We supply aircraft to inspection and cargo firms, which add their own propellers, loads and ground crew. We want a battery-powered heavy-lift hexacopter drone with folding arms.

1. Volume: 200 a year.
2. Cargo: 30 kg, hung from five lifting points that carry 6 kg each.
3. Hover time on one charge: 60 minutes without cargo and 15 minutes with 30 kg.
4. Propellers: customers fit 32 inch (813 mm) propellers with a round 10 mm bore. At full thrust each gives 175 N at 3,700 rpm and takes 8 N m. They must not overlap.
5. Size open, without propellers: at most 2.2 x 2.0 m.
6. Size folded, without propellers: at most 1.25 x 1.25 m on the floor and 0.9 m high, standing on its own landing gear.
7. Folding needs no tools. An arm must not be able to look locked while it is loose, and a released arm must not slam into its end stop.
8. Mass with batteries, without cargo and propellers: at most 40 kg, so that two people can carry it.
9. A cargo box 400 mm wide and 350 mm high must fit under the standing aircraft. It takes off and lands with the cargo aboard.
10. Batteries are changed in the field without tools.
11. It works outdoors, in showers, and travels in vehicles between jobs.
12. Control and live picture reach 15 km in clear sight.
13. The pilot must be able to stop all rotors within one second, even if the flight computer hangs. A person at the aircraft must be able to lock it against starting.

# The design

**What 30 kg asks of six rotors**

I budget 31 kg for the aircraft with batteries, so it lifts off at 61 kg. That is 598 N, or 100 N per rotor. Full thrust is 6 x 175 = 1,050 N, 1.75 times the weight. Four rotors would hover at 150 N each and leave little to steer with. A flat ring of eight, at the same spacing, would be over 2.2 m across.

Torque goes with thrust, so a loaded hover takes 8 x 100/175 = 4.6 N m at about 2,800 rpm. The six shafts then take 8.1 kW. At 80% efficiency from battery to shaft that is 10 kW, or 195 A at 51.8 V.

**Where the arms start**

The rotors sit 920 mm out along each arm. The two side arms start at the centre. The four corner arms start 85 mm beside it, at 62 degrees to the side arms. Neighbouring rotors are 907 and 1,034 mm apart, so 813 mm propellers pass with at least 94 mm between them.

A regular hexagon would also clear the propellers, but the two front root clamps would then stand only 31 mm apart. The offset opens that to nearly 200 mm and leaves the middle free for a 110 mm square distribution board and its leads.

**Arms that fold down**

Folding sideways, all round the same way, fails: the next joint is 375 mm away, and the outer arm reaches 582 mm past its joint, so each open arm blocks its neighbour. So the arms fold down. With the joint 400 mm out and its hinge 633 mm above the ground, the folded tip hangs about 50 mm clear. A joint 50 mm further in would put it on the ground.

The tubes are 7075 aluminium, 40 mm outside with a 1.5 mm wall. Full thrust bends the root with 175 x 0.766 = 134 N m, which is 80 MPa, or about 240 MPa at the edge of the pin hole, against a yield near 500. Fatigue at that hole is still to be worked out. The tip rises 11 mm. A 30 mm tube of the same wall would rise 27 mm.

Each inner tube has a foam grip, 95 mm long, between its collar and the joint. Two people carry the aircraft by the four on the corner arms, one at the nose and one at the tail, with their hands 440 mm apart. At 33 kg each hand takes 33 x 9.81/4 = 81 N. Without grips, hands would go to the folded arms, whose stops don't bear a carrier's pull. The side arms have the same grip, so that all six are built alike.

**The fold joint and its latch**

Two milled 7075 sleeves meet face to face, with a 6 mm hinge pin 27 mm under the tube's axis. Lift presses the upper faces together and pulls on the pin with about 91 N m / 0.05 m = 1.8 kN, or 32 MPa in double shear. The latch therefore carries only the arm's weight and landing shocks.

A lever drives a roller three degrees past centre behind a sprung tongue. The roller's pin is eccentric, so the clamping force can be set to about 530 N. At 56 mm from the hinge that holds 30 N m, against about 8 N m from the open arm's own weight. A threaded sleeve over the joint would also lock it, but could be left half turned. Here a sprung bolt catches the lever 9 degrees before it is shut, ahead of the roller's bite at 8. A lever that is not caught is thrown open by a spring.

Friction washers in the hinge are set to 9 N m. I estimate that 6.2 N m halts a released arm short of its stop.

**Motors without gears**

A direct-drive outrunner of 100 rpm/V gives 0.095 N m per ampere. It takes 48 A for the hover and 84 A at full thrust, against ratings of 55 A lasting and 85 A for seconds. The 84 A leave out the motor's own drag; if that takes over 1 A, a higher-rated motor is needed. Two 6001 bearings carry the shaft, and a circlip takes the lift. The propeller nut clamps the hub against the bell's face, so the press fit carries no torque. Clockwise rotors have left-hand threads, so drag tightens every nut.

Each speed controller sits in a tray under its motor. Only three leads then run down the arm, and the high-current phase leads stay short.

**The centre frame and the cargo's path**

Two 2 mm plates of 7075 lie 50 mm apart, with milled clamps between them. Each arm's two saddles are 63 mm apart and take up to 175 x 835/63 = 2.3 kN, shared by two M4 bolts.

Cargo hangs from a 2.5 mm floor. Its load goes up through corner posts and leg struts to the deck, and through eight spacers to the lower plate. The battery box fills the space between deck and floor. Its walls are 2 mm phenolic laminate with tabs.

The struts are 25 x 1.5 mm tubes, splayed 20 degrees to skids 740 mm apart. In a 3 g landing each takes 450 N. If the skid slides freely, that bends the strut at the floor collar to about 120 MPa.

**Processes at 200 a year**

- Shells: vacuum-formed 2 mm ASA, with leaning walls so that they leave the form.
- Plates and walls: routed flat, with inner corners rounded for the cutter.
- Joints, clamps, motor bases and bells: milled or turned aluminium; joints and clamps are anodised. Rotor shafts and rings are turned steel.
- Tubes: sawn and drilled.
- Lamp lens and rubber collars: moulded, since each aircraft takes six.
- Dome post and block: printed nylon, because they follow the shells' curves.

Motors' active parts, batteries, avionics, connectors, bearings and cargo eyes are bought.

**Power, leads and the stop**

Two 14-cell packs of 30 Ah work in parallel. Each has a keyed anti-spark plug rated at 150 A, and carries about 100 A in a loaded hover. Each arm plugs into the distribution board. Its leads have slack at the fold, and a rubber bung grips them on each side.

On the board, a slow 60 A fuse guards each arm's plus lead. It carries the 33 A of a loaded hover and, for seconds, the 8 x 387/0.8/51.8 = 75 A of full thrust. Without it a short could draw some 500 A from the two packs, and the 12 AWG lead would warm by over 100 K a second. At 120 A the fuse opens within 15 s, in which the lead warms by about 100 K. It is soldered, so a blown one is changed with the board.

Every controller has its own enable line. The key switch and the control receiver can each cut these lines without the flight controller. Radio and control receiver have two antennas each, one in the nose and one in the tail.

**Building and servicing it**

Each arm is finished on the bench, laid in the lower clamps, plugged in and closed under the upper plate. Avionics, belly, deck, legs, floor and dome follow. Under the dome, a hatch with eight screws opens the way to the distribution board, which lifts out once its own four screws and its leads are off. Batteries slide out behind a door with two thumb screws, once their strap is open.

**Check against the brief**

1. 200 a year: the processes suit it, but the machine hours for 1,200 arms are to be worked out; not costed.
2. 30 kg on five points: met, with eyes rated at 70 kg for 6 kg each, and 1.7 times the loaded weight in thrust at the 33 kg found under 8.
3. Loaded hover: about 18 minutes to a flat battery, so 15 take 85% of the charge. Not shown until the efficiency is tested; the larger packs must cover this too. Empty hover: missed on my estimate. Power goes with weight to the power 1.5, so 31 kg takes 71 A, which is 51 minutes.
4. Propellers: spacing met, 94 mm apart; full thrust waits on the motor's drag.
5. Open size: met, 1.96 x 1.75 m.
6. Folded size: met, about 1.11 x 0.99 m with arms straight down and levers open, and under 0.78 m high.
7. Folding: met without tools for the arms themselves. Missed with rigid propellers fitted: a folded arm's shaft hangs 113 mm over the ground, and 813 mm blades turned level cross those of the next arm, so they should come off first, with a wrench. An arm can still look locked while loose: on its first catch a lever stands only 9 degrees up, with the joint unclamped. Before release it needs a warning mark that shows until the lever is shut, or a switch that bars starting. The brake is to be tested, also when worn: 0.1 mm of wear leaves 6.8 N m for the 6.2 needed, so work out when to reset its nut.
8. Mass: met. The pieces add up to an estimated 33 kg, 2 kg over my budget, which cuts the empty hover to about 46 minutes, and propellers cut it further.
9. Cargo box: met, with 418 mm under the camera and 470 mm between the struts at 350 mm height. Landing is to be drop-tested.
10. Battery change: met, with thumb screws, a hook-and-loop strap and plugs.
11. Showers: seals and drains are in place; to be tested. Vehicles: not shown. A jolt over 9/8 = 1.1 g swings a folded arm against its brake, so a travel strap has to be added.
12. 15 km: the radio is rated for it; to be tested.
13. Stop: missed as written. The drive to all six motors is cut in an estimated quarter of a second, but there is no brake, and the propellers coast on for some seconds. The key locks out starting.

Weak spots:

- Aluminium tubes are heavier than carbon ones. Carbon is the first remedy for the hover time.
- There is no contactor. The arms' fuses are to be tested against a dead short from two full packs.
- The folded arm's stop is short. A 100 N push on the motor, 530 mm below the hinge, loads it with 100 x 530/9.5 = 5.6 kN, so folded arms must not be used as handles.

**What comes next**

None of this is in the model below yet. All four steps hold up its release.

1. Work out speed controllers that brake the rotors when their enable line is cut, although that cut takes the gate drivers' supply, and test the stopping time and the propeller nuts' hold.
2. Work out a stop for the folded arm, further from the hinge, that bears a carrier's pull.
3. For the empty hour, 60 Ah allow only 61 x (60/195)^(2/3) = 28 kg with propellers. All tubes weigh under 4 kg, so work out carbon plates and larger packs too, within 40 kg; the battery box grows.
4. Ask the buyer whether customers can fit propellers whose blades fold back along the arm, so that no wrench is needed.

design.py (build123d, millimetres) builds the pieces and their assembly, and ends with product, the parts list, where each made piece names the folder of its shop programs. Its other words: bodies: what moves as one, the first standing still; joins: how the copies of a body hold; joints: a tree, each at 0 in the pose drawn; stops: copies that meet at the end of a range; springs: their two ends; cables: drawn only; order: each copy with the way it comes from, and how far; show: about six seconds of the product at work; carries: the load of its use; yearly: how many are made in a year; spec: the ratings, loads, sizes and flows of such a product; drives: what moves each axis; tools: tool points with their payload; balances: it walks, flies, swims or balances; tolerances: datums, sizes and fits that matter, by piece. Part 1 of 4:

FILE: design.py
import functools
import math

from build123d import *


# Heavy-lift folding hexacopter, without its 32 inch propellers. The nose points to -y.

# Arms: two from the centre, four from points beside it
ARM_Z, ARM_REACH, FOLD_AT = 660, 920, 400
CORNER_X, CORNER_ANGLE = 85, 62
TUBE_D, TUBE_WALL, TUBE_START = 40, 1.5, 77
SEAT_PLAY, SLIT, GLUE_LINE, RUBBER_GRIP = 0.1, 1.5, 0.1, 0.3
CARRY_AT, CARRY_D, CARRY_LENGTH = 240, 46, 95  # the carrying grips leave the arm collars room to draw back

# Metric screws: clearance hole, tap drill, pitch
CLEAR, CORE, PITCH = {3: 3.4, 4: 4.5, 5: 5.5}, {3: 2.5, 4: 3.3, 5: 4.2}, {3: 0.5, 4: 0.7, 5: 0.8, 10: 1.5}

# Fold joint, from the point where the tube's axis meets the two end faces
SLEEVE_D, THROAT_D = 45, 34
SOCKET_LENGTH, SOCKET_SEAT, KNUCKLE_LENGTH, KNUCKLE_SEAT = 63, 55, 72, 50
PINCH_LENGTH, PINCH_WIDTH, PINCH_LOW, PINCH_Z, PINCH_HOLES = 28, 12, -31, -26.5, (5, 23)
SAW_D, SAW_Z, SAW_RUN = 40, -37, 20
HINGE_Z, HINGE_D, EAR_R, EAR_ROOT, FORK_WIDTH = -27, 6, 8, 14, 25
EYE_R, EYE_WIDTH, EYE_RELIEF, BUSH_D, BUSH_PLAY, BUSH_PROUD = 7.6, 11, 8.5, 7.5, 0.04, 0.5
HEEL = (7, 10.5)  # the eye's heel stops the folded arm, just past where it hangs by its weight; 100 N on the motor press it with 5.6 kN
TONGUE_WIDTH, GAP_WIDTH, CHEEK_WIDTH = 7.8, 8.2, 15.8
HINGE_PLAY, HINGE_HEAD, HINGE_SHOULDER, HINGE_THREAD, HINGE_NUT = 0.03, (10, 4.5), 25, (5, 9.5), (8, 5)  # shoulder screw ISO 7379
# The hinge's nut presses two cone washers on a bush that slides in one ear, and that squeezes the eye and its friction washers against the other ear, so that the fork is not bent.
# It is set to 9 N m (about 3.2 kN). An arm with its propeller needs 6.2 N m to halt short of its stop, and 0.1 of wear leaves 6.8
FRICTION_WASHER, CONE_WASHER = (7.6, 15, 1), (5.3, 11, 1.35)  # the cone washers are DIN 6796, rim to rim, drawn as pressed
PRESSURE_D, PRESSURE_FLANGE, PRESSURE_PROUD, FORK_PLAY = 8.5, 1, 1, 0.5
CLOCK_D, CLOCK_X, CLOCK_LENGTH, ROOT_PIN_LENGTH, ROOT_PIN_PLAY = 3, (-22, 31), 4, 6, 0.2  # pins under the tubes keep the rotors upright and the arms in
FOLD_RANGE, LATCH_RANGE, PAST_CENTRE = 100, 60, 3
PIVOT, ROLLER, DOWEL_D, DOWEL_FIT = (-3, 37), (14, 29.5), 4, 4.03
ROLLER_D, ROLLER_LENGTH, ROLLER_BORE, HOLLOW_R, HOLLOW_ROOM = 7, 16, 4.65, 3.6, 0.5
# The roller runs on an eccentric pin, drawn at the middle of its throw. It is set so that the roller bites into the hook's place by 0.16:
# 0.07 takes up the play of the pins, and the rest springs the tongue, which clamps the joint's faces with about 530 N, nearly four times what the arm's weight pulls
HOOK_BITE, THROW, ECCENTRIC_D, ECCENTRIC_PLAY, ECCENTRIC_TAIL, DRIVER_SLOT = 0.16, 0.35, (5.5, 4.6, 3), 0.03, 4.5, (1, 1.2)
ROLLER_GIVE = 0.09  # the shut latch's roller stands pushed back by this, as it does under its load
RAMP_START, RAMP_TOP = -15, 31
TONGUE_END, TONGUE_LOW, TONGUE_KNEE, TONGUE_TIP, HOOK_TOP, HOOK_LIP = 24, 19, 13, 22.3, 30, 30.8
CHEEK_END, CHEEK_LOW = 29, 32.5
GAP_FLOOR, GAP_RUN, GAP_CUTTER = 18.7, 10, 63
LEVER_WIDTH, LEVER_INSIDE, LEVER_TOP, LEVER_WEB, LEVER_LOW, LEVER_TAIL = 22, 16.2, 44, 2.5, 34.5, 33.5
LEVER_NOSE, LEVER_KNEE, LEVER_END, LEVER_BOSS = -9, 83, 103, (76, 34)
LEVER_FORK, LEVER_CHANNEL, CHANNEL_WIDTH, CHANNEL_R = 31, 80, 8, 2.2
SPRING_WIRE, SPRING_R, SPRING_TURNS, SPRING_PITCH, SPRING_LEG, SPRING_PRELOAD = 0.9, 2.8, 7, 0.92, 10.5, 35  # the preload is what is left with the lever open
SPRING_PIN, CATCH_PIN, GUIDE_PINS, PIN_D, PIN_LENGTH = (6, 36), (22.6, 38.5), [(36, 36.5), (64, 36.5)], 2, 14
DOWEL_SEAT = 3.98  # reamed, to press m6 pins in
CATCH_WIDTH, CATCH_TRAVEL, CATCH_X, CATCH_LOW, CATCH_PLAY, TRIGGER_LOW = 7.6, 4.5, (19.6, 73.7), 34, 0.3, 28.5
# The catch's nose has two steps. The lower one takes the lever 9 degrees before it is shut, ahead of the roller's bite at 8, so that a lever which stays down is always caught
FIRST_CATCH, CATCH_RISER, NOSE_LOW, NOSE_BACK = 9, 21.3, 30, (26, 28.5)
COIL_D, COIL_WIRE, COIL_TURNS, COIL_FREE, COIL_FITTED, COIL_Z, COIL_HOLE = 4.2, 0.4, 10, 17.5, 12.5, 37.5, 4.5
TRIGGER, TRIGGER_D, TRIGGER_LENGTH = (71, 32), 3, 36  # it stands out of both sides of the lever's boss, for thumb and finger

# Motor mount, from the point where the rotor's axis meets the tube's
BARREL_D, BARREL_X, NECK_WIDTH, TUBE_END = 46, (-47, 48), 39.4, 46
TRAY_X, TRAY_WIDTH, TRAY_Z, TRAY_R = (-81, 45), 55, (18, 39), 4
TRAY_WALL, TRAY_FLOOR, BOSS_R, HOOD_BOSS_R, SEAT_R, SEAT_HIGH = 2.5, 25.6, 4.5, 3.3, 3.2, 0.4
RIB_START, RIB_WIDTH, RIB_LOW, KEEL_HALF, KEEL_LOW = -39, 16, -30, 28, -34.5
SCREW_Y, HEAD_WAY_Y = 23.75, 22  # the heads of the tray's screws pass beside the tube
MOTOR_HOLES = [(x, s * SCREW_Y) for x in (-24, 24) for s in (-1, 1)]
HEAD_WAY_D, LOCK_X, LOCK_D, MOUNT_PINCH = 7.5, (-9.5, 9.5), 4, [(-16, -29), (16, -29)]
HOOD_HOLES = [(-67, s * SCREW_Y) for s in (-1, 1)]
ESC_HOLES, ESC_THREAD = [(x, s * y) for x, y in ((-53.5, 11), (4, 20.3), (38, 12)) for s in (-1, 1)], 5.2
CANS, CAN_ROOM_END = [(x, 10.6 * (k - 1.5)) for x in (-72.3, -61.7) for k in range(4)], -57.5  # the controller's capacitors, under the hood
ENTRY_X, ENTRY_D, LAMP_WAY_X, LAMP_WAY_D, LAMP_ENTRY_D, PHASE_X, PHASE_SLOT, SOLDER_ROOM = -34, 25, 38, 8, 11, 31, (20, 8), 2.5
LID_THICK, HOOD_END, HOOD_WIDTH, HOOD_TOP = 3, -52, 54, 56
PHASE_SOCKET_HIGH, PHASE_PIN, PHASE_SEAL, PHASE_GRIP = 9.5, (4, 8), 2, 0.45
PHASE_GAP, PHASE_FLOAT, PHASE_FLANGE, PHASE_LATCH = 1, 0.5, (1.35, 1.2), (3, 0.7, 1.1, 1.6)  # the plug stops short of its socket's face, and floats to each side
PILOT, ENTRY_SEAT, ENTRY_RECESS, WEEP_D, WEEP = (29.8, 1.5), (28.5, 1.2), (20, 1.5), 2, (-67, 14)
PAD_THICK, BOARD_THICK, BOARD_PLAY = 0.5, 1.6, 0.7
ESC_POWER, ESC_SIGNAL, ESC_PHASES = [(-38, -4.5), (-38, 4.5)], (-35.2, 0), (-6.5, 0, 6.5)
LENS_LENGTH, LENS_WALL, LENS_DRAFT, LENS_TAB, LENS_HOLES = 14, 2, 1.5, (20, 35, 3), [(-4.5, -26.5), (4.5, -26.5)]
LENS_FLUTES, LENS_FLUTE, LENS_RING = 12, (2.4, 0.5, 5), (31, 2.4, 0.3)
LAMP_BOARD_D, LAMP_FLAT, LAMP_GASKET = 42, 20, (32, 40, 3)

# Motor, from the middle of its seat on the lid
MOTOR_D, RING_BORE, RING_Z, CAP_TOP, CAP_BEVEL = 106, 102, (16, 38), 44, 2
BASE_RIM = [(38, 0), (38, 3), (45, 10), (45, 12.5)]
DISH_R, DISH_FLOOR, HUB_D, HUB_STEP_D, VENT_Y, VENT = 40, 8, 40, 46, 31.5, (24, 8)
STATOR_D, STATOR_Z, SLOTS, POLES, AIR_GAP = 96, (16, 34), 36, 42, 0.5
BEARING, BEARING_Z, SHOULDER_D = (12, 28, 8), (7, 25), 25  # 6001, sealed, clearance C3
CAP_SKIN, CAP_RIBS, CAP_RIB, CAP_RIB_LOW, CAP_HUB_D = 2.5, 6, 3, 38.5, 22
COLLAR_D, COLLAR_THICK, PRESS, SEAT_PRESS, JOURNAL_PLAY, RING_PRESS = 16, 2, 0.04, 0.02, 0.01, 0.08  # the outer rings are pressed in, and the shaft slides in the inner ones
WAVE_SPRING = (12.2, 17, 1)  # under the collar: it preloads both bearings and takes up the stack; drawn as the ring that it fills when fitted
BEARING_SPACER = (12.1, 15, 9.8)  # between the inner rings, 0.2 shorter than the shoulder: it leaves the preload to the spring, and spares the balls if the shaft binds
CIRCLIP_BORE, CIRCLIP_THICK, CIRCLIP_GROOVE, SHAFT_TAIL = 11.5, 1, 1.1, 2  # DIN 471 for a 12 shaft
# The stub centres a propeller with a round 10 bore. Its lock nut, at 15 N m, clamps hub and bell against the shaft's collar with 7.5 kN: the bell's face drives the hub with 16 N m, twice the peak,
# and the shaft carries no torque. The thread is M10, left-handed on the rotors that turn clockwise, so that the drag tightens every nut
STUB_D, STUB_LENGTH, STUB_THREAD, CENTRE_HOLE = 10, 27, 20, (5, 60)

# Centre frame
PLATE_THICK, PLATE_GAP = 2, 50
PLATE_QUARTER = [(168, 92, 12), (186, 126, 6), (132, 158, 12), (70, 168, 30)]
PLATE_WINDOWS = [(x, y) for x in (-1, 1) for y in (-1, 1)]
CLAMP_AT, CLAMP_WIDTH, CLAMP_THICK, CLAMP_SPLIT, CLAMP_BOLT, CLAMP_HOLE, CLAMP_RAIL = (85, 148), 55, 12, 1, 23.5, 4.3, 2.5
RISER_Y, RISER_D, TRUNK_D = 78, 16, 34
PDB_SIZE, PDB_THICK, PDB_LIFT, PDB_HOLES = (110, 110), 2, 10, [(x, y) for x in (-22, 22) for y in (-48, 48)]
PDB_ARM_X, PDB_SIGNAL_X, PDB_ROW, PDB_PAIR, PDB_INLET, PDB_AUX = 46, 33, 38, 5.45, 7.5, 44
PDB_POWER, PDB_THROTTLE, PDB_SWITCH, PDB_CUT = (9, PDB_AUX), (-8, PDB_AUX), (-4, 34), (0, -48)
ARM_PLUG, ARM_SOCKET_HIGH, ARM_PLUG_HIGH, ARM_PIN, ARM_LEAD_HIGH = (10.5, 21), 12, 14, (4.5, 9), 20  # XT90
PDB_FUSE_X, ARM_FUSE = 20, (12, 8, 5)  # one in each arm's plus, between the inlets and the arm's socket
HATCH, HATCH_COVER, HATCH_HOLES, CLINCH = 114, 136, [(sx * x, sy * y) for x, y in ((63, 35), (35, 63)) for sx in (-1, 1) for sy in (-1, 1)], (4.2, 0.9, 6.3, 1.5)
MAST_HEIGHT, MAST_HOLES, MAST_PLATE = 40, [(x, y) for x in (-46, 46) for y in (-20, 20)], (104, 56, 2, 0)
COMPASS_HOLES, COMPASS_PLATE = [(-33, 146), (33, 146), (-33, 161), (33, 161)], (78, 68, 2, 174)  # in the tail, away from the main currents
DAMPING = 4
UNITS = {"Flight controller": ((0, 0), (72, 48, 18)), "Radio": ((0, -130), (80, 56, 24)), "Bus hub": ((-48, 112), (56, 44, 14)), "Power module": ((48, 112), (52, 36, 18)), "Receiver": ((-84, -70), (28, 44, 12))}
GNSS_Y, GNSS, STATUS_Y, STATUS = 180, (54, 15), -2, (24, 24, 10)
# Each radio link has one upright antenna in the nose and one in the tail, beyond the plates, so that one of the two always sees the ground
ANTENNA_AT, ANTENNA, SMA, SMA_PITCH, SMA_NUT = (72, 208), (8, 56), (6.35, 8), 0.706, (8, 2)
OUTRIGGER, OUTRIGGER_HOLES, AERIAL_SOCKETS = (20, 139, 216, 3), (146, 159), (14, 8)
AERIAL_SIDES = {"Receiver": -1, "Radio": 1}

# Cables
TRUNK_LEAD_D, PHASE_D, SIGNAL_D, PATCH_D, LAMP_LEAD_D, LAMP_PAIR, LAMP_PADS, COAX_D = 6.5, 4.2, 3.4, 2.5, 1.4, 1, 2.1, 1.8
BOARD_HOLE, LEAD_HOLE, TRUNK_HOLE = 3.2, 3, 4.8
BEND, LAY, SIGNAL_LAY, FREE_RUN, SLACK, SOCKET_PITCH = 3.3, 2, -1.5, 60, (36, 16), 11
GRIP_AT, GRIP_THICK, LEAD_GRIP, TUBE_DRAIN_D, SEAL_FLANGE, CONTACT_D, LAMP_BUSH, FOLD_SLEEVE_D = (310, 740), 4, 0.4, 3, 1.5, 8, (6, 5.5), 14

# Shell
SHELL_WALL, SHELL_DRAFT, EAVE_R, BELLY_Z, SEAM_GAP = 2, 3, 6, 605, 0.8
SEAL_WEB, SEAL_LIP, SEAL_HIGH = 1.2, 1.5, 5
DRAIN_D, DRAINS = 5, [(x, y) for x in (-150, 150) for y in (-35, 35)]  # through belly and deck, outside the box
NECK_D, NECK_START, NECK_END = 60, 150, 221
KEEL = (0.895, 0.58, 0.71)  # the flat of the belly against the eave: across, along the middle, along the corners
# The roof's control cage, nose to tail: y and z on the crown; x and z of the raised band's edge and of its foot; x, y and z of the eave
ROOF = [(-234, 712, (75, 708), (83, 702), (173, -180, 688)),
        (-195, 725, (87, 718), (95, 711), (190, -158, 691)),
        (-135, 739, (103, 729), (112, 721), (184, -120, 703)),
        (-80, 748, (120, 735), (130, 726), (182, -75, 703)),
        (-50, 752, (126, 737), (136, 727), (187, -40, 705)),
        (0, 758, (121, 742), (139, 727), (196, 0, 709)),
        (60, 761, (113, 745), (141, 724), (183, 60, 705)),
        (130, 759, (103, 745), (141, 717), (184, 120, 702)),
        (195, 753, (94, 743), (138, 710), (190, 158, 696)),
        (234, 746, (86, 740), (134, 706), (173, 180, 693))]
KITE, WINDOW_THICK = [(0, 30), (-14, -13), (0, -33), (14, -13)], 3
CUFF_D, CUFF_LIP, CUFF_WALL, CUFF_RECESS, CUFF_GRIP = 64, 6, 5, (53, 1.5), 1
BLOCK, BLOCK_PLAY, DOME_SCREW_Z = (40, 228, 643, 680), 0.4, 651
DOME_POST_Y, DOME_POST_D, DOME_POST_FOOT = -182, 14, (40, 700, 735)

# Battery box
BOX_X, BOX_Y, BOX_WALL, FLOOR_TOP, FLOOR_THICK, DECK_THICK = 139, 165, 2, 453, 2.5, 3
DECK_QUARTER = [(178, 118, 12), (169, 128, 12), (169, 168, 8)]
FLOOR_X, FLOOR_Y, FLOOR_EAR = 169, 175, (193, 12)
TAB, TAB_AT, TAB_LENGTH, POST, EYE_SHANK = 20, 85, 2.3, 12, 11
BRACKET, BRACKET_HOLE = (15, 2, 16), 9
EYES = [(0, 0), *((x, y) for x in (-126, 126) for y in (-78, 78))]
PACK, PACK_X, STRAP_Y, STRAP, PLUG, PLUG_Y = (104, 250, 112), 61, 100, (25, 1.5), (26, 36, 16), 112
PLUG_EAR, PLUG_HOLE, PLUG_PAIR, PLUG_KEY = (40, 10, 3.2), 16.5, 6, 4
SADDLE_THICK, SADDLE_PLAY, DOOR_SLOT, DOOR_TILT = 25, 0.5, 2.6, 8
STOP_HEIGHT, STOP_TONGUE = 20, 12
SWITCH_AT, SWITCH_D, SWITCH_LENGTH, SWITCH_WAY_D = (158, 0), 12, 18, 20  # under the deck's eave between two struts, where the floor's ledge keeps the load from it
CAMERA_Y, CAMERA, CAMERA_SHEET, CAMERA_WIDTH, CAMERA_PIVOT, CAMERA_HOLES, CAMERA_WAY_Y, CAMERA_WAY_D = -55, 26, 1.5, 24, 19, (-7, 7), -30, 10

# Landing gear
SKID_X, SKID_LENGTH, SKID_D, FOAM_D, FOAM_LENGTH, FOAM_GRIP = 370, 596, 16, 35, 110, 1
STRUT_D, STRUT_Y, SPLAY, GEAR_WALL = 25, 85, 20, 1.5
TEE_D, TEE_TOP, TEE_SEAT, TEE_NOSE = 30, 33, 12.5, (12, -10, 2)
SOCKET_D, SOCKET_DEPTH, SOCKET_FLOOR, EAR_AT, EAR_SEAT, EAR_LOW = 31, 36, 9, 21, 5, -10
LUG_END, LUG_SCREW, SOCKET_SCREW_Z, SOCKET_SLIT_Z, ROOT_R, WIDE_ROOT_R = 25, 20.5, -29, -20, 3.5, 6.5
STRUT_COLLAR_D, STRUT_COLLAR_WIDTH, STRUT_COLLAR_Z, TAIL, FLOOR_SCREW_X = 33, 14, 464, (29, 16), 186
SPACER_D, SPACER_SPIGOT = 12, 9

# Sizes that follow
SKID_Z = FOAM_D / 2
FLOOR_Z, DECK_Z = FLOOR_TOP - FLOOR_THICK, BELLY_Z - DECK_THICK
BOX_HEIGHT = DECK_Z - FLOOR_TOP
LOWER_Z, UPPER_Z = ARM_Z - PLATE_GAP / 2 - PLATE_THICK, ARM_Z + PLATE_GAP / 2
UPPER_TOP, PDB_Z = UPPER_Z + PLATE_THICK, LOWER_Z + PLATE_THICK + PDB_LIFT
COVER_TOP = UPPER_TOP + PLATE_THICK
MAST_TOP = COVER_TOP + MAST_HEIGHT + MAST_PLATE[2]
MOTOR_SEAT, ESC_Z, WEB_Z = TRAY_Z[1] + LID_THICK, TRAY_FLOOR + SEAT_HIGH, LEVER_TOP - LEVER_WEB
BRAKE_HALF, COMPASS_TOP = EYE_WIDTH / 2 + FRICTION_WASHER[2], UPPER_TOP + MAST_HEIGHT + COMPASS_PLATE[2]
FORK_GAP, PRESSURE_END = (-BRAKE_HALF, BRAKE_HALF + PRESSURE_FLANGE + FORK_PLAY), FORK_WIDTH / 2 + PRESSURE_PROUD
FOLDED = Pos(0, 0, HINGE_Z) * Rot(0, FOLD_RANGE, 0)  # the hinge, as the folded knuckle sees it
TUBE_DRAIN_X = GRIP_AT[1] - TUBE_DRAIN_D / 2 - FOLD_AT - KNUCKLE_LENGTH + KNUCKLE_SEAT
INNER_LENGTH, OUTER_START = FOLD_AT - SOCKET_LENGTH + SOCKET_SEAT - TUBE_START, KNUCKLE_LENGTH - KNUCKLE_SEAT
OUTER_MOTOR = ARM_REACH - FOLD_AT - OUTER_START
GROOVE_Z, HUB_TOP = BEARING_Z[0] - CIRCLIP_THICK, BEARING_Z[1] + BEARING[2]
COLLAR_Z, PHASE_FACE = HUB_TOP + WAVE_SPRING[2], ESC_Z + BOARD_THICK + PHASE_SOCKET_HIGH
SHAFT_END = GROOVE_Z - SHAFT_TAIL
DECK_ALONG, COLLAR_ALONG = ((z - SKID_Z) / math.cos(math.radians(SPLAY)) for z in (DECK_Z, STRUT_COLLAR_Z))
STRUT_LENGTH = round(DECK_ALONG - SOCKET_FLOOR - TEE_SEAT, 1)
COLLAR_X = SKID_X - COLLAR_ALONG * math.sin(math.radians(SPLAY))
SIGNS = (-1, 1)
X, Y, Z = Vector(1, 0, 0), Vector(0, 1, 0), Vector(0, 0, 1)
ARMS = [Location((x, 0, ARM_Z), (0, 0, a)) for x, a in ((0, 0), (CORNER_X, CORNER_ANGLE), (-CORNER_X, 180 - CORNER_ANGLE), (0, 180), (-CORNER_X, 180 + CORNER_ANGLE), (CORNER_X, -CORNER_ANGLE))]
FOLDS, TIPS = ([arm * Pos(at, 0, 0) for arm in ARMS] for at in (FOLD_AT, ARM_REACH))
MOTORS = [tip * Pos(0, 0, MOTOR_SEAT) for tip in TIPS]
SIDES = [Rot(0, 0, 0), Rot(0, 0, 180)]
LEGS = [side * Pos(SKID_X, s * STRUT_Y, SKID_Z) * Rot(0, -SPLAY, 0) for side in SIDES for s in SIGNS]
LEVEL = Plane(Rot(0, SPLAY, 0))  # the horizontal, as a strut's fittings see it
CLAMP_BOLTS = [tuple((arm * Pos(at, s * CLAMP_BOLT, 0)).position)[:2] for arm in ARMS for at in CLAMP_AT for s in SIGNS]
SPACERS = [tuple((leg * Pos(0, s * EAR_AT, DECK_ALONG)).position)[:2] for leg in LEGS for s in SIGNS]
POSTS = [(sx * (BOX_X - BOX_WALL - POST / 2), sy * (BOX_Y - BOX_WALL - POST / 2)) for sy in SIGNS for sx in SIGNS]
FLOOR_SCREWS = [(sx * FLOOR_SCREW_X, sy * STRUT_Y) for sx in SIGNS for sy in SIGNS]
PLUG_SCREWS = [(side * PACK_X + s * PLUG_HOLE, PLUG_Y) for side in SIGNS for s in SIGNS]
HEAD_WAYS = [(x, math.copysign(HEAD_WAY_Y, y)) for x, y in MOTOR_HOLES]
INNER_PINS = [(CLAMP_AT[1] - TUBE_START, CLOCK_D + ROOT_PIN_PLAY), (FOLD_AT + CLOCK_X[0] - TUBE_START, CLOCK_D)]
RISERS = [(0, s * RISER_Y) for s in SIGNS]
OUTRIGGERS = [Location((sx * ANTENNA_AT[0], 0, UPPER_TOP), (0, 0, 90 - 90 * sy)) for sx in SIGNS for sy in SIGNS]
OUTRIGGER_SCREWS = [(sx * ANTENNA_AT[0], sy * y) for sx in SIGNS for sy in SIGNS for y in OUTRIGGER_HOLES]
SOCKET_PINCH, KNUCKLE_PINCH = [at - SOCKET_LENGTH for at in PINCH_HOLES], [KNUCKLE_LENGTH - at for at in PINCH_HOLES]
PDB_ARMS = [(1, 0), (1, PDB_ROW), (-1, PDB_ROW), (-1, 0), (-1, -PDB_ROW), (1, -PDB_ROW)]


# ---------------------------------------------------------------- features that many pieces share

def polar(radius, angle):
    return Vector(radius * math.cos(math.radians(angle)), radius * math.sin(math.radians(angle)))


def profile(corners, plane=Plane.XY):
    """A polygon on a plane; a corner with a third number is rounded to that radius."""
    with BuildSketch(plane) as sketch:
        with BuildLine():
            Polyline(*(corner[:2] for corner in corners), close=True)
        make_face()
        for corner in corners:
            if len(corner) > 2:
                fillet(sketch.vertices().sort_by_distance(corner[:2])[0], corner[2])
    return sketch.sketch


def four_ways(quarter):
    """The corners of an outline that is symmetric about both axes."""
    half = [*quarter, *((-x, y, *r) for x, y, *r in quarter[::-1])]
    return [*half, *((x, -y, *r) for x, y, *r in half[::-1])]


def oblong(x0, x1, y0, y1, *radius):
    return [(x0, y0, *radius), (x1, y0, *radius), (x1, y1, *radius), (x0, y1, *radius)]


def slab(corners, z0, z1, mode=Mode.ADD):
    extrude(profile(corners, Plane.XY.offset(z0)), z1 - z0, dir=Z, mode=mode)


def web(corners, width, mode=Mode.ADD):
    """An outline in x and z, as wide to each side of the middle."""
    extrude(profile(corners, Plane.XZ), width / 2, both=True, mode=mode)


def turned(corners, mode=Mode.ADD):
    """An outline in radius and z, about the z axis."""
    revolve(profile(corners, Plane.XZ), Axis.Z, mode=mode)


def rods(d, length, starts, way=Z, mode=Mode.ADD):
    with Locations(*(Plane(origin=start, z_dir=way).location for start in starts)):
        Cylinder(d / 2, length, align=(Align.CENTER, Align.CENTER, Align.MIN), mode=mode)


def holes(d, depth, starts, way=Z):
    rods(d, depth, starts, way, Mode.SUBTRACT)


def tapped(size, depth, starts, way):
    """Blind threads, drilled three pitches deeper."""
    holes(size, depth, starts, way)
    holes(CORE[size], depth + 3 * PITCH[size], starts, way)


def slots(size, places, z0, z1, angle=0):
    with BuildSketch(Plane.XY.offset(z0)) as sketch:
        with Locations(*places):
            SlotOverall(*size, rotation=angle)
    extrude(sketch.sketch, z1 - z0, mode=Mode.SUBTRACT)


def pinch_holes(size, width, places):
    """Clearance on the -y side of a slit, thread on the other."""
    holes(CLEAR[size], width / 2, [(x, 0, z) for x, z in places], -Y)
    holes(size, width / 2, [(x, 0, z) for x, z in places], Y)


def saw_cut(d, width, start, end):
    """What a disc cutter leaves when its centre runs from start to end, in x and z."""
    with BuildSketch(Plane.XZ) as sketch:
        SlotCenterPoint((Vector(start) + Vector(end)) / 2, end, d)
    extrude(sketch.sketch, width / 2, both=True, mode=Mode.SUBTRACT)


def lead_in(d, mouth, way, size=0.5):
    """The chamfer at a bore's mouth."""
    with Locations(Plane(origin=mouth, z_dir=way).location):
        Cone(d / 2 + size, d / 2, size, align=(Align.CENTER, Align.CENTER, Align.MIN), mode=Mode.SUBTRACT)


def tube(d, wall, length, way=Z):
    rods(d, length, [(0, 0, 0)], way)
    holes(d - 2 * wall, length, [(0, 0, 0)], way)


# ---------------------------------------------------------------- shell

def spans(line):
    """The quadratic arcs that round every inner corner of a control line."""
    joints = [line[0], *((a + b) / 2 for a, b in zip(line[1:-2], line[2:-1])), line[-1]]
    return list(zip(joints, line[1:-1], joints[1:]))


def heading(line, k):
    return sum(((line[i + 1] - line[i]).normalized() for i in (k - 1, k) if 0 <= i < len(line) - 1), Vector())


@functools.cache
def roof_cage(wall):
    cage = []
    for y, crown, (band_x, band_z), (foot_x, foot_z), (eave_x, eave_y, eave_z) in ROOF:
        half = [(band_x * 0.4, crown), (band_x - 5, band_z + (crown - band_z) / 9), (band_x, band_z), (foot_x, foot_z), (foot_x + 5, foot_z - 1),
                ((foot_x + eave_x) / 2 + 5, foot_z * 0.6 + eave_z * 0.4), (eave_x, eave_z)]
        cage.append([Vector(x, y + (eave_y - y) * (x / eave_x) ** 2, z) for x, z in (*((-x, z) for x, z in half[::-1]), *half)])
    columns = list(zip(*cage))
    return [[p - heading(row, j).cross(heading(columns[j], i)).normalized() * wall for j, p in enumerate(row)] for i, row in enumerate(cage)]


def wall_sections(section, wall):
    """For each of the four walls, its section at every control point of the eave."""
    outer, inner = ([cage[0], [row[-1] for row in cage], cage[-1][::-1], [row[0] for row in cage[::-1]]] for cage in (roof_cage(0), roof_cage(wall)))
    walls = []
    for s, side in enumerate(outer):
        plan = [Vector(p.X, p.Y) for p in (outer[s - 1][-2], *side, outer[(s + 1) % 4][1])]
        outs = [heading(plan, k + 1).cross(Z).normalized() for k in range(len(side))]
        seams = [Vector(p.X, p.Y, ARM_Z) + out * (EAVE_R + (p.Z - ARM_Z) * math.tan(math.radians(SHELL_DRAFT)) - wall) for p, out in zip(side, outs)]
        walls.append([section(*each) for each in zip(side, inner[s], outs, seams)])
    return walls


def skin(sections, first=0, last=None):
    return [Face.make_bezier_surface([list(arc) for arc in arcs[first:last]]) for arcs in zip(*map(spans, zip(*sections)))]


def lid_of(walls, k):
    return Face(Wire([Edge.make_bezier(*arc) for sections in walls for arc in spans([section[k] for section in sections])]))


@functools.cache
def dome_body(wall, skirt):
    """The dome as a solid, less the wall, and carried on below the seam by the skirt."""
    def section(eave, start, out, seam):
        corner = eave + out * (EAVE_R - wall) - Z * (EAVE_R / 4 + 0.8 * wall)
        down = (seam - corner).normalized()
        return [start, corner, corner + down * (EAVE_R - 0.8 * wall), seam - down * (skirt / down.Z)]
    walls = wall_sections(section, wall)
    roof = [face for arcs in zip(*map(spans, zip(*roof_cage(wall)))) for face in skin(arcs)]
    return Solid(Shell([*roof, *(face for w in walls for face in skin(w, 0, 3) + skin(w, 2, 4)), lid_of(walls, -1)])).fix()


@functools.cache
def belly_body(wall, skirt):
    """The belly as a solid, less the wall, and carried on above the seam by the skirt."""
    def section(eave, start, out, seam):
        across, middle, corners = KEEL
        keel = Vector(eave.X * across, eave.Y * (middle + (corners - middle) * min((eave.X / ROOF[0][-1][0]) ** 2, 1)), BELLY_Z + wall)
        if abs(out.X) > abs(out.Y):
            keel = Vector(keel.X, math.copysign(min(abs(eave.Y) * 0.85, abs(eave.Y) * corners + 10), eave.Y), keel.Z)
        run = Vector(keel.X - seam.X, keel.Y - seam.Y)
        knee = seam + run * 0.1 + Z * ((keel.Z - ARM_Z) * 0.65)
        return [seam + (seam - knee) * (skirt / (seam.Z - knee.Z)), seam, knee, keel - run * 0.6, keel]
    walls = wall_sections(section, wall)
    return Solid(Shell([*(face for w in walls for face in skin(w, 0, 2) + skin(w, 1, 5)), lid_of(walls, 0), lid_of(walls, -1)])).fix()


@functools.cache
def necks(wall, end):
    with BuildPart() as part:
        for arm in ARMS:
            with BuildSketch(Plane(origin=(arm * Pos(NECK_START, 0, 0)).position, x_dir=Z, z_dir=arm.x_axis.direction)):
                Circle(NECK_D / 2 - wall)
            extrude(amount=end - NECK_START)
    return part.part


def half_shell(body, keep):
    add(body(0, 4))
    add(necks(0, NECK_END))
    add(body(SHELL_WALL, 6), mode=Mode.SUBTRACT)
    add(necks(SHELL_WALL, NECK_END + 2), mode=Mode.SUBTRACT)
    split(bisect_by=Plane.XY.offset(ARM_Z + SEAM_GAP / (2 if keep == Keep.TOP else -2)), keep=keep)


def on_skin(body, origin, way):
    """The plane that touches a body where a line from inside leaves it."""
    point, normal = body.find_intersection_points(Axis(origin, way))[-1]
    return Plane(origin=point, x_dir=X, z_dir=normal)


@functools.cache
def window_plane():
    return on_skin(dome_body(0, 4), (0, STATUS_Y, ARM_Z), Z)


@functools.cache
def dome_screw_planes():
    """Where the two screws that hold the dome sit on the belly: at the tail, and under the nose."""
    return on_skin(belly_body(0, 4), (0, 0, DOME_SCREW_Z), Y), on_skin(belly_body(0, 4), (0, DOME_POST_Y, ARM_Z), -Z)


def kite(plane, grown):
    with BuildSketch(plane) as sketch:
        add(profile([(x, y, 1.5) for x, y in KITE]))
        if grown:
            offset(amount=grown)
    return sketch.sketch


def make_dome():
    # It parts from the belly at the arms' level
    with BuildPart() as part:
        half_shell(dome_body, Keep.TOP)
        extrude(kite(window_plane(), GLUE_LINE), 8, both=True, mode=Mode.SUBTRACT)
    return part.part


def make_belly():
    with BuildPart() as part:
        half_shell(belly_body, Keep.BOTTOM)
        holes(SPACER_SPIGOT + 1, 6, [(x, y, BELLY_Z - 1) for x, y in SPACERS])
        holes(TRUNK_D, 6, [(0, 0, BELLY_Z - 1)])
        holes(RISER_D, 6, [(x, y, BELLY_Z - 1) for x, y in RISERS])
        holes(DRAIN_D, 6, [(x, y, BELLY_Z - 1) for x, y in DRAINS])
        holes(SWITCH_WAY_D, 6, [(*SWITCH_AT, BELLY_Z - 1)])
        for seat in dome_screw_planes():
            holes(CLEAR[4], 6, [seat.offset(1).origin], -seat.z_dir)
    return part.part


def seam_plan(wall, end):
    """The plan of the shells at their seam, less the wall."""
    with BuildSketch() as sketch:
        add(lid_of(wall_sections(lambda eave, start, out, seam: [Vector(seam.X, seam.Y)], wall), 0))
        for arm in ARMS:
            add(Pos(0, 0, -ARM_Z) * arm * profile(oblong(NECK_START, end, wall - NECK_D / 2, NECK_D / 2 - wall)))
    return sketch.sketch


def make_seam_seal():
    # One strip, stuck on the belly's rim and led under each tube. The dome squeezes its web, and its lip stands up inside the dome; z = 0 is the seam
    with BuildPart() as part:
        extrude(seam_plan(0.2, NECK_END), SEAL_WEB / 2, dir=Z, both=True)
        extrude(seam_plan(SHELL_WALL, NECK_END), SEAL_HIGH, dir=Z)
        extrude(seam_plan(SHELL_WALL + SEAL_LIP, NECK_END + 1), 2 * SEAL_HIGH, dir=Z, both=True, mode=Mode.SUBTRACT)
        with BuildSketch():  # there the dome block laps the seam
            add(seam_plan(SHELL_WALL - 0.2, NECK_END))
            add(profile(oblong(-BLOCK[0] / 2 - 0.5, BLOCK[0] / 2 + 0.5, BLOCK[1], BLOCK[1] + 30)), mode=Mode.INTERSECT)
        extrude(amount=2 * SEAL_HIGH, both=True, mode=Mode.SUBTRACT)
        for arm in ARMS:
            with BuildSketch(Plane(origin=(Pos(0, 0, -ARM_Z) * arm * Pos(NECK_END, 0, 0)).position, x_dir=arm.y_axis.direction, z_dir=arm.x_axis.direction)):
                Circle(NECK_D / 2 - SHELL_WALL + 0.1)
                Circle(NECK_D / 2 - SHELL_WALL - SEAL_LIP + 0.2, mode=Mode.SUBTRACT)
                Rectangle(NECK_D, NECK_D, align=(Align.CENTER, Align.MIN), mode=Mode.SUBTRACT)
            extrude(amount=-SEAL_HIGH)
    return part.part


def make_window():
    with BuildPart() as part:
        extrude(kite(Plane.XY, 0), WINDOW_THICK)
    return part.part


def make_dome_block():
    # Bonded in the dome's tail, it reaches down behind the belly's rim and takes the dome screw
    (width, front, low, high), seat = BLOCK, dome_screw_planes()[0]
    with BuildPart() as part:
        for body, play, z0, z1 in ((dome_body, GLUE_LINE, ARM_Z, high), (belly_body, BLOCK_PLAY, low, ARM_Z)):
            with BuildPart():
                slab(oblong(-width / 2, width / 2, front, front + 20), z0, z1)
                add(body(SHELL_WALL + play, 6), mode=Mode.INTERSECT)
        holes(5, 20, [seat.origin], -seat.z_dir)
    return part.part


def make_dome_post():
    # Bonded under the dome's nose, it reaches down to the belly and takes the second dome screw
    r, (foot, flare, top), seat = DOME_POST_D / 2, DOME_POST_FOOT, dome_screw_planes()[1]
    with BuildPart() as part:
        for body, play, corners in ((dome_body, GLUE_LINE, [(0, ARM_Z), (r, ARM_Z), (r, flare, 10), (foot / 2, top), (0, top)]), (belly_body, BLOCK_PLAY, oblong(0, r, BELLY_Z, ARM_Z))):
            with BuildPart():
                revolve(Pos(0, DOME_POST_Y) * profile(corners, Plane.XZ), Axis((0, DOME_POST_Y, 0), Z))
                add(body(SHELL_WALL + play, 6), mode=Mode.INTERSECT)
        holes(5, 12, [seat.origin], -seat.z_dir)
    return part.part


def make_arm_collar():
    # A cuff that is pushed over the necks of both shells and seals on the tube; z = 0 is the necks' end
    out, neck, bore, recess, floor = CUFF_D / 2, (NECK_D - CUFF_GRIP) / 2, (TUBE_D - CUFF_GRIP) / 2, CUFF_RECESS[0] / 2, CUFF_WALL - CUFF_RECESS[1]
    with BuildPart() as part:
        turned([(bore, 0), (neck, 0), (neck, -CUFF_LIP), (out, -CUFF_LIP, 1), (out, CUFF_WALL, 2.5), (recess + 1, CUFF_WALL, 1), (recess - 1, floor, 1), (bore, floor)])
    return part.part


# ---------------------------------------------------------------- centre frame

def centre_plate():
    slab(four_ways(PLATE_QUARTER), 0, PLATE_THICK)
    holes(CLEAR[4], PLATE_THICK, [*CLAMP_BOLTS])
    holes(RISER_D, PLATE_THICK, RISERS)


def make_upper_plate():
    with BuildPart() as part:
        centre_plate()
        slab(four_ways([(HATCH / 2, HATCH / 2, 4)]), 0, PLATE_THICK, Mode.SUBTRACT)  # the distribution board goes through it
        holes(CLINCH[0], PLATE_THICK, HATCH_HOLES + OUTRIGGER_SCREWS)
        holes(CLEAR[3], PLATE_THICK, COMPASS_HOLES)
    return part.part


def make_hatch_cover():
    # Carries the flight controller and the mast
    with BuildPart() as part:
        slab(four_ways([(HATCH_COVER / 2, HATCH_COVER / 2, 8)]), 0, PLATE_THICK)
        holes(CLEAR[3], PLATE_THICK, HATCH_HOLES + MAST_HOLES)
    return part.part


def make_lower_plate():
    with BuildPart() as part:
        centre_plate()
        holes(CLEAR[4], PLATE_THICK, SPACERS)
        holes(CLEAR[3], PLATE_THICK, PDB_HOLES)
        holes(TRUNK_D, PLATE_THICK, [(0, 0)])
        for sx, sy in PLATE_WINDOWS:
            slab(oblong(sx * 22, sx * 85, sy * 85, sy * 145, 12), 0, PLATE_THICK, Mode.SUBTRACT)
    return part.part


def raised_plate(size, places):
    width, length, thick, middle = size
    slab(oblong(-width / 2, width / 2, middle - length / 2, middle + length / 2, 8), 0, thick)
    holes(CLEAR[3], thick, places)


def make_mast_plate():
    # Carries the status lamp under its window
    with BuildPart() as part:
        raised_plate(MAST_PLATE, MAST_HOLES)
    return part.part


def make_compass_plate():
    # Carries the satellite receiver with its compass
    with BuildPart() as part:
        raised_plate(COMPASS_PLATE, COMPASS_HOLES)
    return part.part


def make_antenna_outrigger():
    # Holds an antenna out beyond the plates' edge
    width, start, end, thick = OUTRIGGER
    with BuildPart() as part:
        slab(oblong(-width / 2, width / 2, start, end, 6), 0, thick)
        holes(CLEAR[3], thick, [(0, y) for y in OUTRIGGER_HOLES])
        holes(SMA[0] + 0.15, thick, [(0, ANTENNA_AT[1])])
    return part.part


def make_damping_pad():
    # Under the flight controller
    with BuildPart() as part:
        slab(four_ways([(*(size / 2 for size in UNITS["Flight controller"][1][:2]), 3)]), 0, DAMPING)
    return part.part


def make_root_clamp():
    # One half: two saddles, and the rails that carry the shear between them; the tube's axis is z
    seat = (CLAMP_AT[1] - CLAMP_AT[0]) / 2
    half, end = CLAMP_WIDTH / 2, seat + CLAMP_THICK / 2
    with BuildPart() as part:
        slab(oblong(-half, half, CLAMP_SPLIT / 2, PLATE_GAP / 2), -end, end)
        web(four_ways([(half - CLAMP_RAIL, end - CLAMP_THICK, 5.5)]), PLATE_GAP, Mode.SUBTRACT)
        holes(TUBE_D, 2 * end, [(0, 0, -end)])
        holes(CLAMP_HOLE, PLATE_GAP, [(sx * CLAMP_BOLT, 0, sz * seat) for sx in SIGNS for sz in SIGNS], Y)
        holes(CLOCK_D, PLATE_GAP, [(0, 0, sz * seat) for sz in SIGNS], Y)  # one takes the tube's pin, whichever way round the half lies
    return part.part


def make_deck_spacer():
    # Its spigot passes through the belly and seats on the deck
    length = LOWER_Z - BELLY_Z
    with BuildPart() as part:
        turned([(0, 0), (SPACER_SPIGOT / 2, 0), (SPACER_SPIGOT / 2, SHELL_WALL), (SPACER_D / 2, SHELL_WALL), (SPACER_D / 2, length), (0, length)])
        holes(CORE[4], length, [(0, 0, 0)])
        holes(4, 11, [(0, 0, 0)])
        holes(4, 11, [(0, 0, length)], -Z)
    return part.part


def make_distribution_board():
    with BuildPart() as part:
        slab(four_ways([(PDB_SIZE[0] / 2, PDB_SIZE[1] / 2, 5)]), 0, PDB_THICK)
        holes(BOARD_HOLE, PDB_THICK, PDB_HOLES)
        holes(TRUNK_HOLE, PDB_THICK, [(sx * PDB_INLET, sy * PDB_INLET) for sx in SIGNS for sy in SIGNS])
        holes(TRUNK_HOLE, PDB_THICK, [(side * PDB_ARM_X, row + s * PDB_PAIR) for side, row in PDB_ARMS for s in SIGNS])
    return part.part


# ---------------------------------------------------------------- battery box

def wall_slots(thick):
    size = (TAB + 6, BOX_WALL + 0.2)
    slots(size, [(sx * (BOX_X - BOX_WALL / 2), sy * TAB_AT * 1.5) for sx in SIGNS for sy in SIGNS], 0, thick, 90)
    slots(size, [(s * TAB_AT, BOX_WALL / 2 - BOX_Y) for s in SIGNS], 0, thick)


def make_deck():
    with BuildPart() as part:
        slab(four_ways(DECK_QUARTER), 0, DECK_THICK)
        wall_slots(DECK_THICK)
        holes(CLEAR[4], DECK_THICK, SPACERS + POSTS)
        holes(3, DECK_THICK, PLUG_SCREWS)
        holes(DRAIN_D, DECK_THICK, DRAINS)
        holes(SWITCH_D + 0.2, DECK_THICK, [SWITCH_AT])
        holes(TRUNK_D + 10, DECK_THICK, [(0, 0)])
        holes(RISER_D + 10, DECK_THICK, RISERS)
        for sx, sy in PLATE_WINDOWS:
            slab(oblong(sx * 32, sx * 118, sy * 10, sy * 86, 20), 0, DECK_THICK, Mode.SUBTRACT)
    return part.part


def make_floor():
    ear, half = FLOOR_EAR
    with BuildPart() as part:
        slab(four_ways([(FLOOR_X, STRUT_Y - half, 8), (ear, STRUT_Y - half, 4), (ear, STRUT_Y + half, 4), (FLOOR_X, STRUT_Y + half, 12), (FLOOR_X, FLOOR_Y, 20)]), 0, FLOOR_THICK)
        wall_slots(FLOOR_THICK)
        holes(CLEAR[4], FLOOR_THICK, POSTS + FLOOR_SCREWS)
        holes(CLEAR[5], FLOOR_THICK, EYES)
        holes(CLEAR[3], FLOOR_THICK, [*((s * (BOX_X + BRACKET_HOLE), 0) for s in SIGNS), *((0, CAMERA_Y + y) for y in CAMERA_HOLES)])
        holes(CAMERA_WAY_D, FLOOR_THICK, [(0, CAMERA_WAY_Y)])
        slots((STRAP[0] + 4, 4), [(sx * (PACK_X + PACK[0] / 2 + 1), STRAP_Y) for sx in SIGNS], 0, FLOOR_THICK, 90)
        slots((TAB + 4, DOOR_SLOT), [(s * TAB_AT, BOX_Y + 0.1 - DOOR_SLOT / 2) for s in SIGNS], 0, FLOOR_THICK)  # for the door's tabs
    return part.part


def tabbed_wall(half_length, tab_at):
    half, out = BOX_HEIGHT / 2, BOX_HEIGHT / 2 + TAB_LENGTH
    slab(four_ways([(half_length, half), (tab_at + TAB / 2, half, 1.6), (tab_at + TAB / 2, out), (tab_at - TAB / 2, out), (tab_at - TAB / 2, half, 1.6)]), 0, BOX_WALL)


def make_side_wall():
    with BuildPart() as part:
        tabbed_wall(BOX_Y - BOX_WALL - 0.2, TAB_AT * 1.5)
        holes(CLEAR[3], BOX_WALL, [(0, BRACKET_HOLE - BOX_HEIGHT / 2)])
    return part.part


def make_front_wall():
    with BuildPart() as part:
        tabbed_wall(BOX_X, TAB_AT)
    return part.part


def make_door():
    # Its two tabs stand in the floor, so that it fits one way up and stays when its screws are out; y is up
    half, low = BOX_HEIGHT / 2 - 0.5, -BOX_HEIGHT / 2 - TAB_LENGTH
    side = [(TAB_AT - TAB / 2, -half, 1.6), (TAB_AT - TAB / 2, low, 0.8), (TAB_AT + TAB / 2, low, 0.8), (TAB_AT + TAB / 2, -half, 1.6), (BOX_X, -half, 2), (BOX_X, half, 2)]
    with BuildPart() as part:
        slab([*side, *((-x, y, r) for x, y, r in side[::-1])], 0, BOX_WALL)
        holes(CLEAR[4], BOX_WALL, [(s * POSTS[1][0], 0) for s in SIGNS])
    return part.part


def make_corner_post():
    with BuildPart() as part:
        Box(POST, POST, BOX_HEIGHT)
        for s in SIGNS:
            tapped(4, 11, [(0, 0, s * BOX_HEIGHT / 2)], Z * -s)
        holes(4, POST, [(0, -POST / 2, 0)], Y)
    return part.part


def make_wall_bracket():
    leg, thick, length = BRACKET
    with BuildPart() as part:
        slab([(0, 0), (leg, 0), (leg, thick), (thick, thick), (thick, leg), (0, leg)], -length / 2, length / 2)
        holes(CLEAR[3], thick, [(BRACKET_HOLE, 0, 0)], Y)
        holes(CLEAR[3], thick, [(0, BRACKET_HOLE, 0)], X)
    return part.part


def make_battery_stop():
    # Its tongue keeps the two packs apart
    half, depth, tongue = PACK_X + 40, BOX_Y - BOX_WALL - PACK[1] / 2, PACK_X - PACK[0] / 2
    with BuildPart() as part:
        slab([(-half, 0), (half, 0), (half, depth), (tongue, depth), (tongue, depth + STOP_TONGUE, 3), (-tongue, depth + STOP_TONGUE, 3), (-tongue, depth), (-half, depth)], 0, STOP_HEIGHT)
    return part.part


def make_battery_saddle():
    # The packs slide under it, and it holds their front ends down and in; y is up
    wall, side, top = BOX_X - BOX_WALL, PACK_X + PACK[0] / 2 + SADDLE_PLAY, PACK[2] + SADDLE_PLAY
    with BuildPart() as part:
        slab([(-wall, 0), (-side, 0), (-side, top), (side, top), (side, 0), (wall, 0), (wall, BOX_HEIGHT), (-wall, BOX_HEIGHT)], 0, SADDLE_THICK)
    return part.part

def make_camera_bracket():
    # A U whose back lies on z = 0
    half, t = CAMERA / 2, CAMERA_SHEET
    with BuildPart() as part:
        web([(-half - t, 0, 2 * t), (half + t, 0, 2 * t), (half + t, CAMERA), (half, CAMERA), (half, t, t), (-half, t, t), (-half, CAMERA), (-half - t, CAMERA)], CAMERA_WIDTH)
        holes(CLEAR[3], t, [(0, y, 0) for y in CAMERA_HOLES])
        holes(CLEAR[3], 4 * half, [(-2 * half, 0, CAMERA_PIVOT)], X)
    return part.part


# ---------------------------------------------------------------- landing gear; z runs up the strut and x outward

def make_strut():
    with BuildPart() as part:
        tube(STRUT_D, GEAR_WALL, STRUT_LENGTH)
    return part.part


def make_skid():
    with BuildPart() as part:
        tube(SKID_D, GEAR_WALL, SKID_LENGTH - 4)
    return part.part


def make_skid_sleeve():
    with BuildPart() as part:
        tube(FOAM_D, (FOAM_D - SKID_D + FOAM_GRIP) / 2, FOAM_LENGTH)
    return part.part


def make_skid_tee():
    nose_d, low, shoulder = TEE_NOSE
    seat = (STRUT_D + SEAT_PLAY) / 2
    with BuildPart() as part:
        turned([(0, low), (nose_d / 2, low), (TEE_D / 2, shoulder), (TEE_D / 2, TEE_TOP), (seat + 0.5, TEE_TOP), (seat, TEE_TOP - 0.5), (seat, TEE_SEAT), (0, TEE_SEAT)])
        holes(SKID_D + SEAT_PLAY, TEE_D, [(0, -TEE_D / 2, 0)], Y)
        holes(4, TEE_SEAT, [(0, 0, 0)])  # the set screw lies under the strut
    return part.part


def lugged_ring(d, *others):
    """A ring's outside with its pinch lug and other lugs, blended in."""
    with BuildSketch() as sketch:
        Circle(d / 2)
        for corners in (oblong(0, LUG_END, -PINCH_WIDTH / 2, PINCH_WIDTH / 2), *others):
            add(profile(corners))
        roots = [v for v in sketch.vertices() if abs(Vector(v).length - d / 2) < 0.01 and abs(v.Y) > 1]
        for root in roots:
            fillet(sketch.vertices().sort_by_distance(root)[0], ROOT_R if root.X > d / 3 else WIDE_ROOT_R)
    return sketch.sketch


def make_strut_socket():
    ear = EAR_AT + 6.5
    with BuildPart() as part:
        extrude(Pos(0, 0, -SOCKET_DEPTH) * lugged_ring(SOCKET_D), SOCKET_DEPTH + EAR_LOW, dir=Z)
        extrude(Pos(0, 0, EAR_LOW) * lugged_ring(SOCKET_D, oblong(-7.5, 5.5, -ear, ear, 5)), 20, dir=Z)
        split(bisect_by=LEVEL, keep=Keep.BOTTOM)
        for s in SIGNS:
            extrude(profile(oblong(-20, 20, s * (SOCKET_D / 2 + 1.2), s * (ear + 1)), LEVEL.offset(-EAR_SEAT)), 15, dir=-LEVEL.z_dir, mode=Mode.SUBTRACT)
        holes(CLEAR[4], EAR_SEAT, [(0, s * EAR_AT, 0) for s in SIGNS], -LEVEL.z_dir)
        holes(STRUT_D + SEAT_PLAY, SOCKET_DEPTH - SOCKET_FLOOR, [(0, 0, -SOCKET_DEPTH)])
        lead_in(STRUT_D + SEAT_PLAY, (0, 0, -SOCKET_DEPTH), Z)
        saw_cut(SAW_D, SLIT, (LUG_END + 6, -SOCKET_DEPTH - SAW_D), (LUG_END + 6, SOCKET_SLIT_Z))
        pinch_holes(3, PINCH_WIDTH, [(LUG_SCREW, SOCKET_SCREW_Z)])
    return part.part


COLLAR_PAD = LEVEL.offset(FLOOR_TOP - STRUT_COLLAR_Z)
COLLAR_SCREW = COLLAR_PAD.from_local_coords((FLOOR_SCREW_X - COLLAR_X, 0, 0))


def make_strut_collar():
    length, width = TAIL
    with BuildPart() as part:
        extrude(lugged_ring(STRUT_COLLAR_D, [(0, width / 2), (-length, width / 2, 4), (-length, -width / 2, 4), (0, -width / 2)]), STRUT_COLLAR_WIDTH / 2, both=True)
        split(bisect_by=COLLAR_PAD, keep=Keep.TOP)
        holes(STRUT_D + SEAT_PLAY, STRUT_COLLAR_WIDTH, [(0, 0, -STRUT_COLLAR_WIDTH / 2)])
        lead_in(STRUT_D + SEAT_PLAY, (0, 0, STRUT_COLLAR_WIDTH / 2), -Z)
        web(oblong(0, LUG_END, -STRUT_COLLAR_WIDTH, STRUT_COLLAR_WIDTH), SLIT, Mode.SUBTRACT)
        pinch_holes(3, PINCH_WIDTH, [(LUG_SCREW, 0)])
        holes(4, 16, [COLLAR_SCREW], LEVEL.z_dir)
    return part.part


# ---------------------------------------------------------------- arms; x runs outward along the tube

def make_inner_tube():
    with BuildPart() as part:
        tube(TUBE_D, TUBE_WALL, INNER_LENGTH, X)
        for x, d in INNER_PINS:
            holes(d, TUBE_D, [(x, 0, 0)], -Z)
    return part.part


def make_outer_tube():
    with BuildPart() as part:
        tube(TUBE_D, TUBE_WALL, OUTER_MOTOR + TUBE_END, X)
        holes(CLOCK_D, TUBE_D, [(CLOCK_X[1] - OUTER_START, 0, 0)], -Z)
        holes(ENTRY_D, TUBE_D, [(OUTER_MOTOR + ENTRY_X, 0, 0)])  # the way of the leads
        holes(TUBE_DRAIN_D, TUBE_D, [(TUBE_DRAIN_X, 0, 0)], -Z)  # rain that falls into a folded arm runs out above the cable clamp
        holes(LAMP_ENTRY_D, TUBE_D, [(OUTER_MOTOR + LAMP_WAY_X, 0, 0)])
        holes(LOCK_D + 0.2, 2 * TUBE_D, [(OUTER_MOTOR + x, -TUBE_D, 0) for x in LOCK_X], Y)
    return part.part


def make_carrying_grip():
    # Two people lift the aircraft by these, and not by its folded arms
    with BuildPart() as part:
        tube(CARRY_D, (CARRY_D - TUBE_D + FOAM_GRIP) / 2, CARRY_LENGTH)
    return part.part


def make_cable_clamp():
    # A bung on each side of the fold: it shuts the tube and grips each lead. It is threaded on before the leads get their plugs; y is up
    with BuildPart() as part:
        rods(TUBE_D - 2 * (TUBE_WALL - RUBBER_GRIP), GRIP_THICK, [(0, 0, 0)])
        holes(PHASE_D - LEAD_GRIP, GRIP_THICK, [(y, LAY) for x, y in ESC_POWER])
        holes(SIGNAL_D - LEAD_GRIP, GRIP_THICK, [(ESC_SIGNAL[1], SIGNAL_LAY)])
    return part.part


def fold_sleeve(end):
    """The sleeve from the joint's face to its end, with the lug that pinches it."""
    way = math.copysign(1, end)
    rods(SLEEVE_D, abs(end), [(0, 0, 0)], X * way)
    web([(end, -18), (end, PINCH_LOW, 3), (end - way * PINCH_LENGTH, PINCH_LOW, 3), (end - way * PINCH_LENGTH, -18)], PINCH_WIDTH)


def fold_seat(end, seat, screws, pin):
    way = math.copysign(1, end)
    holes(THROAT_D, abs(end), [(0, 0, 0)], X * way)
    holes(TUBE_D + SEAT_PLAY, seat, [(end, 0, 0)], X * -way)
    lead_in(TUBE_D + SEAT_PLAY, (end, 0, 0), X * -way)
    lead_in(THROAT_D, (0, 0, 0), X * way, 1)
    saw_cut(SAW_D, SLIT, (end + way * SAW_D, SAW_Z), (end - way * SAW_RUN, SAW_Z))
    pinch_holes(3, PINCH_WIDTH, [(x, PINCH_Z) for x in screws])
    holes(CLOCK_D, SLEEVE_D, [(pin, 0, 0)], -Z)


LINK_ANGLE = math.degrees(math.atan2(ROLLER[1] - PIVOT[1], ROLLER[0] - PIVOT[0]))
ECCENTRIC = tuple(Vector(ROLLER) + polar(THROW, LINK_ANGLE + 90))[:2]  # the axis that the roller's pin turns on, in the lever


def hook_face(z):
    """The x of the face that the roller bears on; it leans so that the roller rests past centre."""
    lean = LINK_ANGLE + PAST_CENTRE
    touch = Vector(ROLLER) + polar(ROLLER_D / 2 - HOOK_BITE, lean)
    return touch.X - (z - touch.Y) * math.tan(math.radians(lean))


def make_fold_socket():
    floor = ROLLER[1] - ROLLER_D / 2 - HOLLOW_ROOM
    with BuildPart() as part:
        fold_sleeve(-SOCKET_LENGTH)
        web([(RAMP_START, 18), (RAMP_START, SLEEVE_D / 2), (RAMP_START + 4, RAMP_TOP, 2), (0, RAMP_TOP), (0, 18)], CHEEK_WIDTH)
        web([(0, TONGUE_LOW), (TONGUE_KNEE, TONGUE_LOW, 14), (TONGUE_END, TONGUE_TIP, 1), (TONGUE_END, HOOK_TOP - 4, 2), (TONGUE_END - 3.5, HOOK_TOP, 1), (hook_face(HOOK_LIP), HOOK_LIP, 0.8),
             (hook_face(floor), floor, HOLLOW_R), (9, floor, 4), (4, RAMP_TOP, 2), (0, RAMP_TOP)], TONGUE_WIDTH)
        web([(-EAR_ROOT, -18), (-EAR_ROOT, HINGE_Z - EAR_R, 2), (0, HINGE_Z - EAR_R), (0, -18)], FORK_WIDTH)
        rods(2 * EAR_R, FORK_WIDTH, [(0, -FORK_WIDTH / 2, HINGE_Z)], Y)
        extrude(profile(oblong(-2 * EAR_R, 2 * EAR_R, *FORK_GAP), Plane(FOLDED).offset(-EAR_R)), 3 * EAR_R, dir=FOLDED.z_axis.direction, mode=Mode.SUBTRACT)  # the heel meets its back wall flat
        fold_seat(-SOCKET_LENGTH, SOCKET_SEAT, SOCKET_PINCH, CLOCK_X[0])
        holes(HINGE_D, FORK_WIDTH, [(0, 0, HINGE_Z)], -Y)
        holes(PRESSURE_D, FORK_WIDTH, [(0, 0, HINGE_Z)], Y)
    return part.part
